**Product**
A hand-worked bench dispenser that stores clean microscope slides and gives them out one at a time.

**Who needs it and why**
Laboratory staff take slides from open boxes. They leave fingerprints on the glass, pull out two at once and let dust in.

**Use**
- Takes ISO 8037-1 slides: 75 to 76.2 mm long, 25 to 26 mm wide, 1.0 to 1.2 mm thick, blank and dry.
- Holds a full box of 50.
- One slide per movement of the fingers, by either hand: at most 20 mm of finger travel and 5 N.
- The slide is offered so that finger and thumb can take it by its ends. At least 5 mm of each end is free, over a depth of at least 8 mm.
- Nothing that moves the slide, fingers included, touches its middle 55 mm.
- The user can see from the front how many are left.
- Refilled without tools. Any part that wears against the glass can be changed by the user without tools.

**Size and mass**
- Fits a bench space 130 mm wide and 135 mm deep, under a shelf 180 mm up.
- At most 200 g empty, for posting.
- Does not tip over when tilted 15 degrees, full or empty.

**Environment**
- Indoors, 5 to 40 °C.
- Wiped with water, mild detergent, 70% ethanol and dilute bleach. Not autoclaved.

**Volume and cost**
- 20,000 a year.
- Factory cost at most 5 euros, including tooling written off over three years.

**Maker**
A laboratory-ware firm with a toolroom, plastics moulding and forming, light machining and an assembly bench. Its regular suppliers cover sheet metal, wire and springs, turned parts, castings, extrusions, rubber goods and standard hardware.

---

## What the glass asks for

The heaviest slide weighs 76.2 × 26 × 1.2 mm × 2.5 g/cm³ = 5.9 g, so fifty weigh about 2.9 N and stand 60 mm high. The feed has to work with that load and also with one slide.

Lifting slides off the top of a stack puts fingers on their faces, so I feed from the bottom. The stack's own weight then presses the next slide onto the feed.

## Long edge first

A slide could leave short edge first. With a drive under its middle, it would have to travel about 38 + 3 = 41 mm before the drive lets go. That is too far for 20 mm of finger travel without gearing.

Long edge first, the drive moves the slide only 15 mm, and both ends come out free for finger and thumb.

## Roller or pusher

A pusher blade behind the bottom slide must stay below 1.0 mm, or it catches the second slide. It also needs guides and a return stroke. A roller under the slide needs neither, and the cost aim favours it.

Rubber across the whole roller would touch the middle of the glass. Two O-rings, 67 mm apart, touch it only near its ends. They are stock 18 × 3 mm rings in EPDM, which stands ethanol and bleach. Grooves 19 mm across stretch them by 5.6%, which holds them and carries the torque.

Fitted, the rings have a radius of 12.4 mm. A 15 mm feed takes 15/12.4 rad = 69 degrees. At the rim of a 28.5 mm knob that is 17 mm of finger travel. There is a knob on each side, for either hand.

I estimate friction at 0.9 for rubber on glass and 0.3 for glass on glass as it comes from the box, so the bottom slide moves while the gate holds the next one back. Very clean glass can grip glass far harder, which has to be tested. The roller's axis lies 1 mm behind the middle of a 26 mm slide. The rings carry most of the weight, and the slide's front edge tends to stay down on the floor.

## Letting one slide through

A gate above the exit must pass 1.2 mm and stop two slides of 1.0 mm. I set it 1.65 mm above the ledge. The moving slide slopes down from the rings to the ledge, which leaves about 1.5 mm above its running plane. The gate's edge is square, because a chamfer would let the second slide wedge under it.

The gate belongs to the cover. A hinged door would need a hinge and a latch, and their play would shift the gate. Instead the cover is a sleeve with a closed top that drops over the magazine and stands by its weight on four seats, two of them beside the slot. Its rim is level with the gate, so the seats set the gap.

## Ring height

The rings stand 0.5 mm above the floor at their axis. Bearing play takes 0.1 mm of this and socket play 0.05 mm. Fifty slides squash the rubber by an estimated 0.14 mm, which leaves about 0.2 mm.

I estimate a usable drawn height of 0.25 to 0.65 mm. Lower, the floor takes the weight and the rings slip; higher, a thick slide that rocks up can strike the gate. This is the closest size in the product.

## Magazine and base

The magazine is open at the front, so a whole box can be pushed in with the cover off. It is 77.4 mm wide behind a small lead-in at the mouth, and about 91 mm high. Two ribs keep the glass corners off the back wall. From ribs to cover there are 27.2 mm at the floor.

With fifty slides the centre of mass lies about 90 mm up. A column straight down from the neck, 37 mm deep, would tip at atan(18.5/90) = 12 degrees. I spread the base into a hollow pedestal on a 98 × 121 mm flange. Sideways, the worst direction, it tips at atan(49/90) = 29 degrees.

The ledge is 60 mm wide, so a 76 mm slide overhangs it by 8 mm at each end.

Beyond a ledge only 6 mm deep, the front edge of a fed slide would stand 7 to 8 mm out, and finger and thumb could pinch its middle there. So the ledge reaches 17 mm out from the magazine, and a lip on the cover reaches as far above it. A ledge flat all the way would hold the slide's front edge up and lift a thick slide by a further 0.15 mm at the gate, half of its clearance. This one is flat for 5 mm and then falls by 3.5 degrees, more steeply than the 1.8 degrees at which the slide runs.

## Materials and processes

At 20,000 a year, injection moulding suits all four made pieces.

- **Body, ABS.** Pedestal, ledge and magazine are one piece, which saves joints and keeps bearings, floor and seats in one moulding. One tool slide forms the floor and the front seats, so a single piece of steel sets the gate's gap. Walls are mostly 1.5 to 2.5 mm. Half as much again on every wall would bring the product to about 260 g.
- **Cover, clear polystyrene.** Polycarbonate bears knocks better but costs more. Thermoforming would leave the gate to a trimmed edge, which is hard to hold within the 0.3 mm between a thick slide and the gate. The walls have 0.5 degree of draft for a straight draw.
- **Roller, ABS.** Tube and wheels are one moulding, in place of a metal shaft with fitted wheels. The tool parts in a plane through the axis, so the ring grooves need no slides.
- **Knob, ABS.** One shape serves both sides. Its stem is also the bearing, 11.5 mm in an 11.7 mm hole, so no bearings are bought.

The O-rings are the only bought parts. There are no screws, springs or cement.

## Assembly

1. Stretch the rings into the roller's grooves.
2. Bring the roller up through the open underside until the rings stand in the floor windows.
3. Push a knob through each side wall and turn it until its flats find the roller's socket. Two barbed prongs click into holes in the roller.
4. Check free turning and gauge the ring height.
5. Lower the cover and gauge the slot.

To change the rings, the user pulls both knobs out, at an estimated 20 N each, and the roller drops out below.

## Check against the brief

- **Capacity:** met. Fifty slides need 60 mm of about 91 mm. The largest slide has about 0.7 mm of play in length and at least 0.8 mm in width.
- **Bench space and height:** met, at 114 of 130 mm over the knobs, 121 of 135 mm deep and 161 of 180 mm high. The cover needs 95 mm of lift, so under a 180 mm shelf the dispenser must be drawn out for refilling.
- **Mass:** met, 173 g of the 200 g allowed.
- **Tilt:** met, about 29 degrees with fifty slides, against 15. Empty, it stands to atan(49/161) = 17 degrees even with all its mass at the top. It is light, though: 1.7 N × 49/161 = 0.5 N at the top edge tips it. A heavier flange, within the 27 g left, has to be tried.
- **Finger travel:** to be tested. It is 17 mm without slip, and the 20 mm allowed leaves room for about 14% of slip.
- **Finger force:** to be tested. The rings slip at about 0.9 × 2.9 N × 12.4 mm = 32 N mm, or 2.3 N at the knob's rim, with bearing friction on top.
- **Free ends:** met in length. The shortest slide, pushed fully to one side, still has about 6 mm free at its worse end. The depth is to be tested: a 25 mm wide slide stands about 10 mm out from the cover's front wall if the rings push its back edge 3 mm past their tops, but under 8 mm if they let go at the top. In that case the roller must move forward.
- **Middle 55 mm free of the feed and of fingers:** met for the feed, with about 61 mm between the rings after side play. Met for fingers too when a slide is taken: the front edge of a 26 mm slide comes 26 + 15 − 26.8 = 14.2 mm out from the magazine, and the ledge and lip reach 17 mm, so it lies 2.8 mm inside them. There is less than 4 mm above the slide there and less than 1 mm below it, too little for a fingertip to reach either face. Sideways, the middle of a 75 mm slide pushed fully over ends 27.5 + 1.2 = 28.7 mm from the centre, and the ledge and lip at 30 mm. The underside does rub on the plastic ledge. Open for refilling: with the cover off, fingers can push the stack in by its middle. Finger marks at the ends, or a pusher, must be added.
- **One slide at a time:** to be tested. Tolerances may add up to 0.3 mm each way, more than the ring-height band allows. The tools must be tuned on first shots and every unit gauged. Nothing is adjustable afterwards. If the spread stays too wide, the rings must be sorted by thickness.
- **Stock visible:** met for the stack's height, through the clear cover. For a number, edges of 1.0 to 1.2 mm must be counted; a scale isn't in the model yet and must be added.
- **Dust:** not shown. The cover shuts the top and sides, but the slot stays open, 1.65 mm high under the gate and 4.65 mm beside it. If trials show dust on the glass, it needs a flap.
- **Refilling without tools:** met. The cover lifts off.
- **Wearing parts changed without tools:** to be tested for the rings, because of the knobs' pull-out force. Met for the cover and its gate, which lift off. Missed for the body, whose floor, ledge and ribs also rub on the glass. Loose wear strips would add their own tolerance to the ring height, and a spare body on the old roller and rings would no longer be gauged. The buyer must say before release whether a spare dispenser, gauged as a whole, would do.
- **Cleaning:** to be tested. Ethanol may craze the polystyrene cover, and strong solvents will. If 70% ethanol does, the cover must be polycarbonate. Water, mild detergent and dilute bleach suit all the materials.
- **Temperature:** met. ABS, polystyrene and EPDM all serve from 5 to 40 °C.
- **Cost:** not costed. Before release it must be worked out against the 5 euros, with four moulds written off over 60,000 dispensers. The one-piece body, the shared knob, the polystyrene and the lack of fasteners serve it.

design.py (build123d, millimetres) builds the pieces and their assembly, and ends with product, the parts list, where each made piece names the folder of its shop programs. Its other words: bodies: what moves as one, the first standing still; joins: how the copies of a body hold; joints: a tree, each at 0 in the pose drawn; loose: taken away before the rest moves; stops: copies that meet at the end of a range; couples: gears, screws, belts and cables; order: each copy with the way it comes from, and how far; show: about six seconds of the product at work; carries: the load of its use; yearly: how many are made in a year; spec: the ratings, loads, sizes and flows of such a product.

FILE: design.py
from math import cos, degrees, radians, sin, tan

from build123d import *


WALL = 2
DRAFT, CORE_DRAFT, RIB_DRAFT, SHUT_OFF_DRAFT = 0.5, 1, 2, 3
SLOPE = tan(radians(DRAFT))
EDGE_R, INSIDE_R = 0.8, 0.5
ON_BASE = (Align.CENTER, Align.MIN)

SLIDE_L, SLIDE_W, SLIDE_T = 76, 26, 1  # the user's microscope slide, ISO 8037-1

# Body: flange, arched pedestal, neck, ledge and magazine in one moulding
FLANGE_W, FLANGE_D, FLANGE_T, FLANGE_R = 98, 121, 2.5, 8
BODY_W = 83.2  # at the bench; the flanks have draft
HOLLOW_W = BODY_W - 2 * WALL  # at the open underside
ROOM_W, STACK_D = SLIDE_L + 1.4, SLIDE_W + 0.8  # stack room for ISO 8037-1 slides
MOUTH_LEAD = 0.5  # lead-in on the side walls
FRONT_FOOT, FRONT_ARCH_R = 52, 66
BACK_FOOT, BACK_ARCH_R = 51, 73  # lower half of the back
ARCH_Z = -1  # the arches' centres lie under the bench, which gives their feet draft
FLOOR_Z, ROOF_Z = 64, 157.5  # the floor is level with the ledge at the front, and rises to the back by its draft
FRONT_Y, MAGAZINE_D = -16, 33
MID_Y = FRONT_Y + MAGAZINE_D / 2
BACK_Y, BACK_LEAN = FRONT_Y + MAGAZINE_D - WALL, 2 * DRAFT  # inside of the back wall, at the floor; the front is upright, so the back takes the draft of both
RIB_Y, RIB_PITCH, RIB_W = FRONT_Y + STACK_D, 43.5, 2
RIB_LEAN = 1  # backward: the stack can rock as a slide is drawn, and falls forward again
LEDGE_W, LEDGE_D, LEDGE_R, LEDGE_H = 60, 17, 3.5, 20  # reaches 2.8 beyond the front edge of a fed slide, to keep fingers off its middle
LEDGE_FLAT, LEDGE_FALL = 5, 3.5  # beyond its flat the ledge falls more steeply than the slide runs, and does not lift it towards the gate
WINDOW_W, WINDOW_D, WINDOW_PITCH, WINDOW_Y = 8, 22, 68, -3.5  # longer at the front, to clear the rings under the floor

# Seats: the cover stands on the neck's four corners, square to the floor, so that its front wall is upright in spite of its draft
GATE_GAP = 1.65  # from floor to seats and gate: one slide of up to 1.2 passes, two of 0.9 do not
SEAT_D = 2  # the neck stands out by this before and behind the magazine
SEAT = Location((0, MID_Y, FLOOR_Z + SLOPE * (MID_Y - FRONT_Y) + GATE_GAP), (DRAFT, 0, 0))

# Feed
RING_BORE, RING_CORD, RING_PITCH = 18, 3, 67  # stock O-ring, 70 Shore A
GROOVE_D, FITTED_CORD = RING_BORE + 1, RING_CORD - 0.1
RING_R = GROOVE_D / 2 + FITTED_CORD
AXIS_Y = RIB_Y - SLIDE_W / 2 + 1  # 1 behind the stack's middle: the rings carry it, and its front edge stays down on the floor
RING_PROUD = 0.5  # over the floor at the axis; play takes 0.15 of it and fifty slides 0.14; under 0.25 the rings slip, over 0.65 thick slides strike the gate
RUN_Z, RUN_TILT = FLOOR_Z + SLOPE * (AXIS_Y - FRONT_Y) + RING_PROUD, 1.8  # the bottom slide runs down from the rings' tops to the end of the ledge's flat
AXIS_Z = RUN_Z - RING_R

# Roller
ROLLER_L = 76.6  # its ends stop 0.3 short of the side walls
WHEEL_D, WHEEL_W, WHEEL_DRAFT = 21, 6, 1.5
DISH_D, DISH_DEPTH = 16, 3.5
TUBE_D = 13  # a closed section, which bears one knob being turned against the other
SOCKET_D, SOCKET_FLATS, KEY_DRAFT, KEY_LEAD = 9, 7.4, 0.7, 0.4
CATCH_DEPTH, CATCH_W, CATCH_L = 19.5, 4.6, 3.2  # holes through the socket's flats, for the knob's barbs

# Knob
KNOB_D, KNOB_W, KNOB_X = 28.5, 9, 48
CUP_D, CUP_WALL = 26.6, 1.8
GRIPS, GRIP_D, GRIP_L = 24, 1.8, 4.3
STEM_D, STEM_L = 11.5, KNOB_X - ROLLER_L / 2
BEARING_D = STEM_D + 0.2
SPIGOT_L, SPIGOT_PLAY = 10, 0.1
PRONG_L, PRONG_GAP = 12.5, 4.4  # 1.4 thick at the root, bent by 0.45 on the way in: 1% of strain
BARB_W, BARB_L, BARB_H = 4, 2.4, 0.5
BARB_LEAD, BARB_BACK = 25, 50  # a knob clicks in with about 8 N, and pulls out with about 20 N to change the rings
STEM_CORE_D, SPIGOT_CORE_D = 7.5, 3.5

# Cover
COVER_WALL, COVER_R, COVER_PLAY = 2.2, 2, 0.4
COVER_W, COVER_D = 87.2, MAGAZINE_D + 2 * (COVER_PLAY + COVER_WALL)  # at the rim; its walls have draft
COVER_H = 95  # its ceiling stays 1 clear of the roof
NOTCH_W, NOTCH_H = ROOM_W + 2 * MOUTH_LEAD, 3
GATE_W = 37
LIP_W, LIP_D, LIP_T, LIP_R = 60, 14.5, 2, 3.5  # reaches as far out as the ledge

# Travels
FEED_WAY = (0, -cos(radians(RUN_TILT)), -sin(radians(RUN_TILT)))
SLIDE_BACK = (0, RIB_Y, RUN_Z + (RIB_Y - AXIS_Y) * tan(radians(RUN_TILT)))
FEED = RIB_Y - AXIS_Y + 3  # until the slide's back edge has passed the rings' tops and rolled off them
FEED_TURN = degrees(FEED / RING_R)
SLIDE_FREE = STACK_D + LEDGE_D + 1
LIFT = COVER_H


def pedestal_outline(inset, top):
    """The pedestal seen from the side: two arches, and the neck that rises from them to top."""
    with BuildSketch() as outline:
        with Locations((FRONT_ARCH_R - FRONT_FOOT, ARCH_Z)):
            Circle(FRONT_ARCH_R - inset)
        with Locations((BACK_FOOT - BACK_ARCH_R, ARCH_Z)):
            Circle(BACK_ARCH_R - inset, mode=Mode.INTERSECT)
        Rectangle(FLANGE_D, top, align=ON_BASE, mode=Mode.INTERSECT)
        with Locations((MID_Y, 0)):
            Trapezoid(MAGAZINE_D + 2 * (SEAT_D + SLOPE * FLOOR_Z - inset), top, 90 - DRAFT, align=ON_BASE)
        fillet(outline.vertices().filter_by_position(Axis.Y, 1, top - 1), max(inset, INSIDE_R))
    return outline.sketch


def magazine_outline():
    """The magazine seen from the side, carried on down into the pedestal."""
    with BuildSketch() as outline:
        with Locations((FRONT_Y, 0)):
            Trapezoid(MAGAZINE_D + FLOOR_Z * tan(radians(BACK_LEAN)), ROOF_Z, 90, 90 - BACK_LEAN, align=Align.MIN)
        fillet(outline.vertices().group_by(Axis.Y)[-1], 1)
    return outline.sketch


def between_flanks(outline, width, draft, radius):
    """A side outline, carried across between two drafted flanks with rounded edges."""
    with BuildPart() as block:
        with BuildSketch(Plane.YZ):
            add(outline)
        extrude(amount=width, both=True)
        with BuildSketch(Plane.XZ):
            Trapezoid(width, ROOF_Z + 1, 90 - draft, align=ON_BASE)
        extrude(amount=FLANGE_D, both=True, mode=Mode.INTERSECT)
        flanks = block.faces().sort_by(Axis.X)
        fillet([edge for edge in flanks[0].edges() + flanks[-1].edges() if edge.center().Z > 1], radius)
    return block.part


def pedestal_room():
    """The hollow under the floor and the ledge, with the two windows through which the rings rise."""
    with BuildPart() as room:
        add(between_flanks(pedestal_outline(WALL, FLOOR_Z - WALL), HOLLOW_W, CORE_DRAFT, INSIDE_R))
        with BuildSketch(Plane.XY.offset(FLOOR_Z - WALL)):
            with Locations((0, FRONT_Y)):
                RectangleRounded(LEDGE_W - 2 * WALL, 2 * (LEDGE_D - WALL), LEDGE_R - WALL)
        extrude(amount=-LEDGE_H, taper=-CORE_DRAFT)
        with BuildSketch(Plane.XY.offset(FLOOR_Z - WALL - 1)):
            with Locations((0, WINDOW_Y)):
                with GridLocations(WINDOW_PITCH, 0, 2, 1):
                    RectangleRounded(WINDOW_W, WINDOW_D, INSIDE_R)
        extrude(amount=2 * WALL, taper=CORE_DRAFT)
    return room.part


def stack_room():
    """The inside of the magazine, open at the front, less the two round-nosed ribs that the stack lies against."""
    with BuildPart() as room:
        with BuildSketch(Plane.XZ.offset(-FRONT_Y)):
            with Locations((0, FLOOR_Z)):
                Rectangle(ROOM_W, ROOF_Z - WALL - FLOOR_Z, align=ON_BASE)
        extrude(amount=-MAGAZINE_D, taper=DRAFT)
        split(bisect_by=Plane((0, BACK_Y, FLOOR_Z), z_dir=(0, -1, -tan(radians(BACK_LEAN)))))
        fillet(room.edges().filter_by_position(Axis.Y, FRONT_Y + 1, BACK_Y + 1), INSIDE_R)
        with BuildSketch(Location((0, FRONT_Y, FLOOR_Z), (DRAFT, 0, 0))):
            Trapezoid(NOTCH_W, 3 * MOUTH_LEAD, 45, align=ON_BASE)
        extrude(amount=ROOF_Z - WALL - FLOOR_Z - 2 * INSIDE_R, dir=(0, 0, 1))
        with BuildSketch(Plane.XY.offset(FLOOR_Z)) as ribs:
            with Locations((0, BACK_Y)):
                with GridLocations(RIB_PITCH, 0, 2, 1):
                    Trapezoid(RIB_W, BACK_Y - RIB_Y, 90 - RIB_DRAFT, rotation=180, align=ON_BASE)
            fillet(ribs.vertices().group_by(Axis.Y)[0], 0.6)
        extrude(amount=ROOF_Z - FLOOR_Z, dir=(0, tan(radians(RIB_LEAN)), 1), mode=Mode.SUBTRACT)
    return room.part


def bearing(side, length):
    """The bore through one flank, with the taper of the knob's stem."""
    with BuildPart() as bore:
        with BuildSketch(Plane((side * ROLLER_L / 2, AXIS_Y, AXIS_Z), z_dir=(side, 0, 0))):
            Circle(BEARING_D / 2)
        extrude(amount=length, taper=-KEY_DRAFT)
    return bore.part


def make_body():
    with BuildPart() as body:
        # Pedestal; between the cover's seats its neck is cut down to the floor
        add(between_flanks(pedestal_outline(0, FLOOR_Z + 2 * WALL), BODY_W, DRAFT, EDGE_R))
        split(bisect_by=Plane(SEAT), keep=Keep.BOTTOM)
        with BuildSketch(Plane.XY.offset(FLOOR_Z)):
            Rectangle(NOTCH_W, FLANGE_D)
        extrude(amount=2 * WALL, mode=Mode.SUBTRACT)
        fillet(body.edges().filter_by(Axis.X).filter_by_position(Axis.Z, FLOOR_Z - 0.1, FLOOR_Z + 0.1), INSIDE_R)
        # Ledge: shorter than a slide, whose ends stay free for the fingers
        with BuildSketch(Plane.XY.offset(FLOOR_Z)):
            with Locations((0, FRONT_Y)):
                RectangleRounded(LEDGE_W, 2 * LEDGE_D, LEDGE_R)
        ledge = extrude(amount=-LEDGE_H, taper=-CORE_DRAFT, mode=Mode.PRIVATE)
        add(ledge.fillet(2, ledge.edges().group_by(Axis.Z)[-1]))
        with BuildSketch(Location((0, FRONT_Y - LEDGE_FLAT, FLOOR_Z), (LEDGE_FALL, 0, 0))):
            Rectangle(ROOM_W, 2 * LEDGE_D)
        extrude(amount=WALL, mode=Mode.SUBTRACT)
        # Magazine
        add(between_flanks(magazine_outline(), BODY_W, DRAFT, EDGE_R))
        # Flange
        with BuildSketch():
            RectangleRounded(FLANGE_W, FLANGE_D, FLANGE_R)
        extrude(amount=FLANGE_T, taper=RIB_DRAFT)
        flange_top = body.faces().filter_by(Axis.Z).sort_by(Axis.Z)[1]
        fillet(flange_top.outer_wire().edges(), 1.2)
        fillet(flange_top.inner_wires()[0].edges(), INSIDE_R)
        # Hollows and bearings
        add(stack_room(), mode=Mode.SUBTRACT)
        add(pedestal_room(), mode=Mode.SUBTRACT)
        add([bearing(side, STEM_L) for side in (-1, 1)], mode=Mode.SUBTRACT)
    return body.part


def cover_room():
    """The inside of the cover."""
    with BuildPart() as room:
        with BuildSketch():
            Rectangle(COVER_W - 2 * COVER_WALL, COVER_D - 2 * COVER_WALL)
        extrude(amount=COVER_H - COVER_WALL, taper=DRAFT)
        fillet(room.edges().filter_by_position(Axis.Z, 1, COVER_H), INSIDE_R)
    return room.part


def make_cover():
    with BuildPart() as cover:
        with BuildSketch():
            RectangleRounded(COVER_W, COVER_D, COVER_R)
        extrude(amount=COVER_H, taper=DRAFT)
        fillet(cover.edges().group_by(Axis.Z)[-1], EDGE_R)
        # Lip over the ledge: it keeps fingers off the middle of the slide, and stiffens the wall's free edge at the gate
        with BuildSketch(Plane.XY.offset(NOTCH_H)):
            with Locations((0, -COVER_D / 2)):
                RectangleRounded(LIP_W, 2 * LIP_D, LIP_R)
        extrude(amount=LIP_T, taper=RIB_DRAFT)
        add(cover_room(), mode=Mode.SUBTRACT)
        # Exit notch
        with BuildSketch(Plane.XZ):
            Trapezoid(NOTCH_W, NOTCH_H, 90 - SHUT_OFF_DRAFT, align=ON_BASE)
        extrude(amount=COVER_D, mode=Mode.SUBTRACT)
        # Gate: the strip in the notch that holds back all but the bottom slide; it ends level with the rim, in a square edge under which nothing wedges
        with BuildSketch(Plane.XY.offset(NOTCH_H)):
            with Locations((0, (COVER_WALL - COVER_D) / 2 + SLOPE * NOTCH_H)):
                Rectangle(GATE_W, COVER_WALL)
        extrude(amount=-NOTCH_H, taper=CORE_DRAFT)
    return cover.part


def key_section(play=0):
    """Round with two flats, which carry the torque from the knob's spigot to the roller's socket."""
    with BuildSketch() as key:
        Circle((SOCKET_D - play) / 2)
        Rectangle(2 * SOCKET_D, SOCKET_FLATS - play, mode=Mode.INTERSECT)
    return key.sketch


def socket():
    """Half of the roller's bore, from its end to the middle."""
    with BuildPart() as bore:
        with BuildSketch(Plane.XY.offset(ROLLER_L / 2)):
            add(key_section())
        extrude(amount=-ROLLER_L / 2, taper=KEY_DRAFT)
    return bore.part


def make_roller():
    end, wheel = ROLLER_L / 2, RING_PITCH / 2
    with BuildPart() as roller:
        # Tube and grooved wheel, dished from the outside
        with BuildSketch(Plane.XZ) as section:
            Rectangle(TUBE_D / 2, end, align=Align.MIN)
            with Locations((0, wheel)):
                Trapezoid(WHEEL_W, WHEEL_D / 2, 90 - WHEEL_DRAFT, rotation=-90, align=ON_BASE)
            with Locations(((GROOVE_D + RING_CORD) / 2, wheel)):
                Circle(RING_CORD / 2, mode=Mode.SUBTRACT)
            with Locations(((TUBE_D + DISH_D) / 4, wheel + WHEEL_W / 2)):
                Trapezoid((DISH_D - TUBE_D) / 2, DISH_DEPTH, 90 - RIB_DRAFT, rotation=180, align=ON_BASE, mode=Mode.SUBTRACT)
            corners = section.vertices().filter_by_position(Axis.X, 1, DISH_D / 2)
            fillet(corners.filter_by_position(Axis.Y, 1, wheel), INSIDE_R)
        revolve(axis=Axis.Z)
        # Socket for the knob, with a lead-in
        add(socket(), mode=Mode.SUBTRACT)
        chamfer(roller.faces().sort_by(Axis.Z)[-1].inner_wires()[0].edges(), KEY_LEAD)
        # Holes in which the knob's barbs catch
        with BuildSketch(Plane.XZ):
            with Locations((0, end - CATCH_DEPTH - CATCH_L / 2)):
                RectangleRounded(CATCH_W, CATCH_L, 0.3)
        extrude(amount=TUBE_D, both=True, taper=-DRAFT, mode=Mode.SUBTRACT)
        mirror(about=Plane.XY)
    return roller.part


def make_knob():
    tip = -STEM_L - SPIGOT_L - PRONG_L
    flat = (SOCKET_FLATS - SPIGOT_PLAY) / 2 - CATCH_DEPTH * tan(radians(KEY_DRAFT))
    with BuildPart() as knob:
        # Grip ribs
        with BuildSketch(Plane.XY.offset(WALL)):
            with PolarLocations(CUP_D / 2, GRIPS):
                Circle(GRIP_D / 2)
        extrude(amount=GRIP_L, taper=CORE_DRAFT)
        fillet(knob.edges().group_by(Axis.Z)[-1], 0.6)
        # Disc and cup
        with BuildSketch(Plane.XZ) as section:
            Rectangle(KNOB_D / 2, WALL, align=Align.MIN)
            fillet(section.vertices().group_by(Axis.X)[-1].sort_by(Axis.Y)[0], EDGE_R)
            with Locations(((CUP_D - CUP_WALL) / 2, WALL)):
                Trapezoid(CUP_WALL, KNOB_W - WALL, 90 - CORE_DRAFT, align=ON_BASE)
            fillet(section.vertices().group_by(Axis.Y)[-1], 0.6)
            fillet(section.vertices().sort_by_distance((CUP_D / 2 - CUP_WALL, WALL))[0], EDGE_R)
        revolve(axis=Axis.Z)
        # Stem, whose end runs in the body's side wall
        with BuildSketch(Plane.XY.offset(-STEM_L)):
            Circle(STEM_D / 2)
        extrude(amount=STEM_L, taper=-KEY_DRAFT)
        fillet(knob.edges().filter_by_position(Axis.Z, -0.1, 0.1).sort_by(SortBy.LENGTH)[0], EDGE_R)
        chamfer(knob.edges().group_by(Axis.Z)[0], KEY_LEAD)
        # Spigot, which goes into the roller up to the stem's shoulder
        with BuildSketch(Plane.XY.offset(-STEM_L)):
            add(key_section(SPIGOT_PLAY))
        extrude(amount=-SPIGOT_L - PRONG_L, taper=KEY_DRAFT)
        chamfer(knob.edges().group_by(Axis.Z)[0], KEY_LEAD)
        # Its end is split into two springy prongs
        with BuildSketch(Plane.YZ) as gap:
            with Locations((0, tip)):
                Trapezoid(PRONG_GAP, PRONG_L, 90 - DRAFT, align=ON_BASE)
            fillet(gap.vertices().group_by(Axis.Y)[-1], EDGE_R)
        extrude(amount=SOCKET_D, both=True, mode=Mode.SUBTRACT)
        # A barb on each prong, rooted just under its flat
        with BuildSketch(Plane.YZ):
            with Locations((flat - 0.1, -STEM_L - CATCH_DEPTH)):
                Trapezoid(BARB_L, BARB_H + 0.1, BARB_BACK, BARB_LEAD, rotation=-90, align=Align.MIN)
            mirror(about=Plane.YZ)
        extrude(amount=BARB_W / 2, both=True)
        # Stem and spigot are cored from the cup
        with BuildSketch(Plane.XY.offset(WALL - STEM_L)):
            Circle(STEM_CORE_D / 2)
        extrude(amount=STEM_L, taper=-CORE_DRAFT, mode=Mode.SUBTRACT)
        fillet(knob.edges().filter_by_position(Axis.Z, WALL - STEM_L - 0.1, WALL - STEM_L + 0.1), INSIDE_R)
        with BuildSketch(Plane.XY.offset(WALL - STEM_L - SPIGOT_L)):
            Circle(SPIGOT_CORE_D / 2)
        extrude(amount=SPIGOT_L + WALL, taper=-CORE_DRAFT, mode=Mode.SUBTRACT)
    return knob.part


def make_ring():
    # Stretched to its fitted outside size; the thinner cord is drawn at its free size, 0.1 into the groove
    with BuildPart() as ring:
        Torus(RING_R - RING_CORD / 2, RING_CORD / 2)
    return ring.part


def make_slide():
    with BuildPart() as slide:
        Box(SLIDE_L, SLIDE_W, SLIDE_T, align=(Align.CENTER, Align.MAX, Align.MIN))
    return slide.part


if __name__ == "__main__":
    knob, ring = make_knob(), make_ring()
    assembly = Compound(children=[
        Location() * make_body(),  # Body-1
        SEAT * make_cover(),  # Cover-1
        Location((0, AXIS_Y, AXIS_Z), (0, 90, 0)) * make_roller(),  # Roller-1
        *[Location((side * RING_PITCH / 2, AXIS_Y, AXIS_Z), (0, 90, 0)) * ring for side in (-1, 1)],  # Ring
        *[Location((side * KNOB_X, AXIS_Y, AXIS_Z), (0, side * 90, 0)) * knob for side in (-1, 1)],  # Knob
        Location(SLIDE_BACK, (RUN_TILT, 0, 0)) * make_slide(),  # Slide-1
    ])

CREAM = "#e4dfc6 plastic"
STACK = "weight of fifty slides"
ON_COVER = {"joint": "lift", "grip": "Cover-1", "at": [COVER_W / 2 - 0.6, 0, ROOF_Z - 20], "hold": "Body-1", "by": [["Cover-1", "Body-1"]], "source": "worked"}
ON_SLIDE = {"joint": "feed", "grip": "Slide-1", "at": [SLIDE_L / 2, FRONT_Y + 5, RUN_Z], "hold": "Body-1", "by": [["Slide-1", "Body-1"], STACK], "source": "worked"}
ON_KNOB = {"joint": "knob", "grip": "Knob-2", "at": [KNOB_X + KNOB_W / 2, AXIS_Y, AXIS_Z + KNOB_D / 2], "hold": "Body-1", "by": [["Knob-1", "Body-1"], ["Knob-2", "Body-1"], STACK], "source": "worked"}

product = {
    "name": "Microscope slide dispenser, 50 slides",
    "yearly": 20000,
    "pieces": {
        "Body": {"folder": "body", "material": "ABS", "finish": CREAM},
        "Cover": {"folder": "cover", "material": "PS", "finish": "clear"},
        "Roller": {"folder": "roller", "material": "ABS", "finish": CREAM},
        "Knob": {"folder": "knob", "material": "ABS", "finish": CREAM},
        "Ring": {"bought": f"ORING {RING_BORE}x{RING_CORD}", "material": "rubber EPDM", "finish": "black rubber"},
        "Slide": {"bought": "microscope slide 76 x 26 x 1, ISO 8037-1", "material": "soda-lime glass", "finish": "clear", "grams": 4.9},
    },
    "bodies": {
        "body": ["Body-1"],
        "roller": ["Roller-1", "Ring-1", "Ring-2", "Knob-1", "Knob-2"],
        "cover": ["Cover-1"],
        "slide": ["Slide-1"],
    },
    "joins": [["Knob-1", "Roller-1", "snap"], ["Knob-2", "Roller-1", "snap"], ["Ring-1", "Roller-1", "press"], ["Ring-2", "Roller-1", "press"]],
    "joints": [
        {"name": "knob", "type": "hinge", "on": "body", "moves": "roller", "at": [0, AXIS_Y, AXIS_Z], "axis": [1, 0, 0]},
        # The slide lies free on the rings and the ledge, and rocks by a degree or two; its way is taken as straight
        {"name": "feed", "type": "slide", "on": "body", "moves": "slide", "at": [0, AXIS_Y, RUN_Z], "axis": FEED_WAY, "range": [0, SLIDE_FREE], "loose": True},
        {"name": "lift", "type": "slide", "on": "body", "moves": "cover", "at": [0, 0, ROOF_Z], "axis": [0, 0, 1], "range": [0, LIFT], "loose": True},
    ],
    "stops": [
        {"joint": "feed", "at": 0, "between": ["Slide-1", "Body-1"]},
        {"joint": "lift", "at": 0, "between": ["Cover-1", "Body-1"]},
    ],
    # Both rings drive, for the first FEED only; then the knobs turn idle and the hand draws the slide. Turned backward, the rings slip
    "couples": [{"follows": "feed", "drive": "knob", "between": ["Slide-1", "Ring-1"], "friction": True}],
    "order": [
        {"put": ["Body-1"]},
        {"group": "roller", "steps": [
            {"put": ["Roller-1"]},
            {"put": ["Ring-1"], "from": [-1, 0, 0], "travel": 10},
            {"put": ["Ring-2"], "from": [1, 0, 0], "travel": 10},
        ]},
        {"put": ["@roller"], "from": [0, 0, -1], "travel": 70},
        {"put": ["Knob-1"], "from": [-1, 0, 0], "travel": 35},
        {"put": ["Knob-2"], "from": [1, 0, 0], "travel": 35},
        {"put": ["Slide-1"], "from": FEED_WAY, "travel": SLIDE_FREE},  # by the user: the product is sold empty
        {"put": ["Cover-1"], "from": [0, 0, 1], "travel": LIFT},
    ],
    "carries": [{"on": ["Slide-1"], "newtons": 4.4}],
    "spec": {
        "size": [2 * (KNOB_X + KNOB_W), FLANGE_D, SEAT.position.Z + COVER_H],
        "grams": 173,
        "mates": [["Body-1", "slide slot"], ["Slide-1", "slide"]],  # the slot lies between the body's ledge and side walls and the cover's gate
        "meets": ["water", "ethanol", "bleach"],
        "range_c": [5, 40],
        "work": [{"drive": "knob", "by": "finger", "out": "feed", "travel": FEED, "newtons": 1}],  # in FEED_TURN, under fifty slides; the push falls as the stack shrinks
        "acts": [
            {"act": "lift cover off", **ON_COVER, "from": 0, "to": LIFT, "curve": [[0, 0.7], [LIFT, 0.6]]},
            {"act": "load slides", **ON_SLIDE, "from": SLIDE_FREE, "to": 0, "curve": [[SLIDE_FREE, 0], [STACK_D, 0.8], [0, 0.8]]},  # the whole stack, with the cover off
            {"act": "put cover on", **ON_COVER, "from": LIFT, "to": 0, "curve": [[LIFT, -0.6], [0, -0.5]]},
            {"act": "turn knob to feed a slide", **ON_KNOB, "from": 0, "to": FEED_TURN, "curve": [[0, 0], [3, 18], [10, 15], [60, 15], [FEED_TURN, 6]]},
            {"act": "take slide", **ON_SLIDE, "from": FEED, "to": SLIDE_FREE, "curve": [[FEED, 1.3], [STACK_D, 0.7], [STACK_D + 1, 0], [SLIDE_FREE, 0]]},
        ],
    },
    "show": [
        {"move": {"lift": LIFT}, "seconds": 1.5},
        {"move": {"lift": 0}, "seconds": 1.5},
        {"move": {"knob": FEED_TURN}, "seconds": 3},
    ],
}
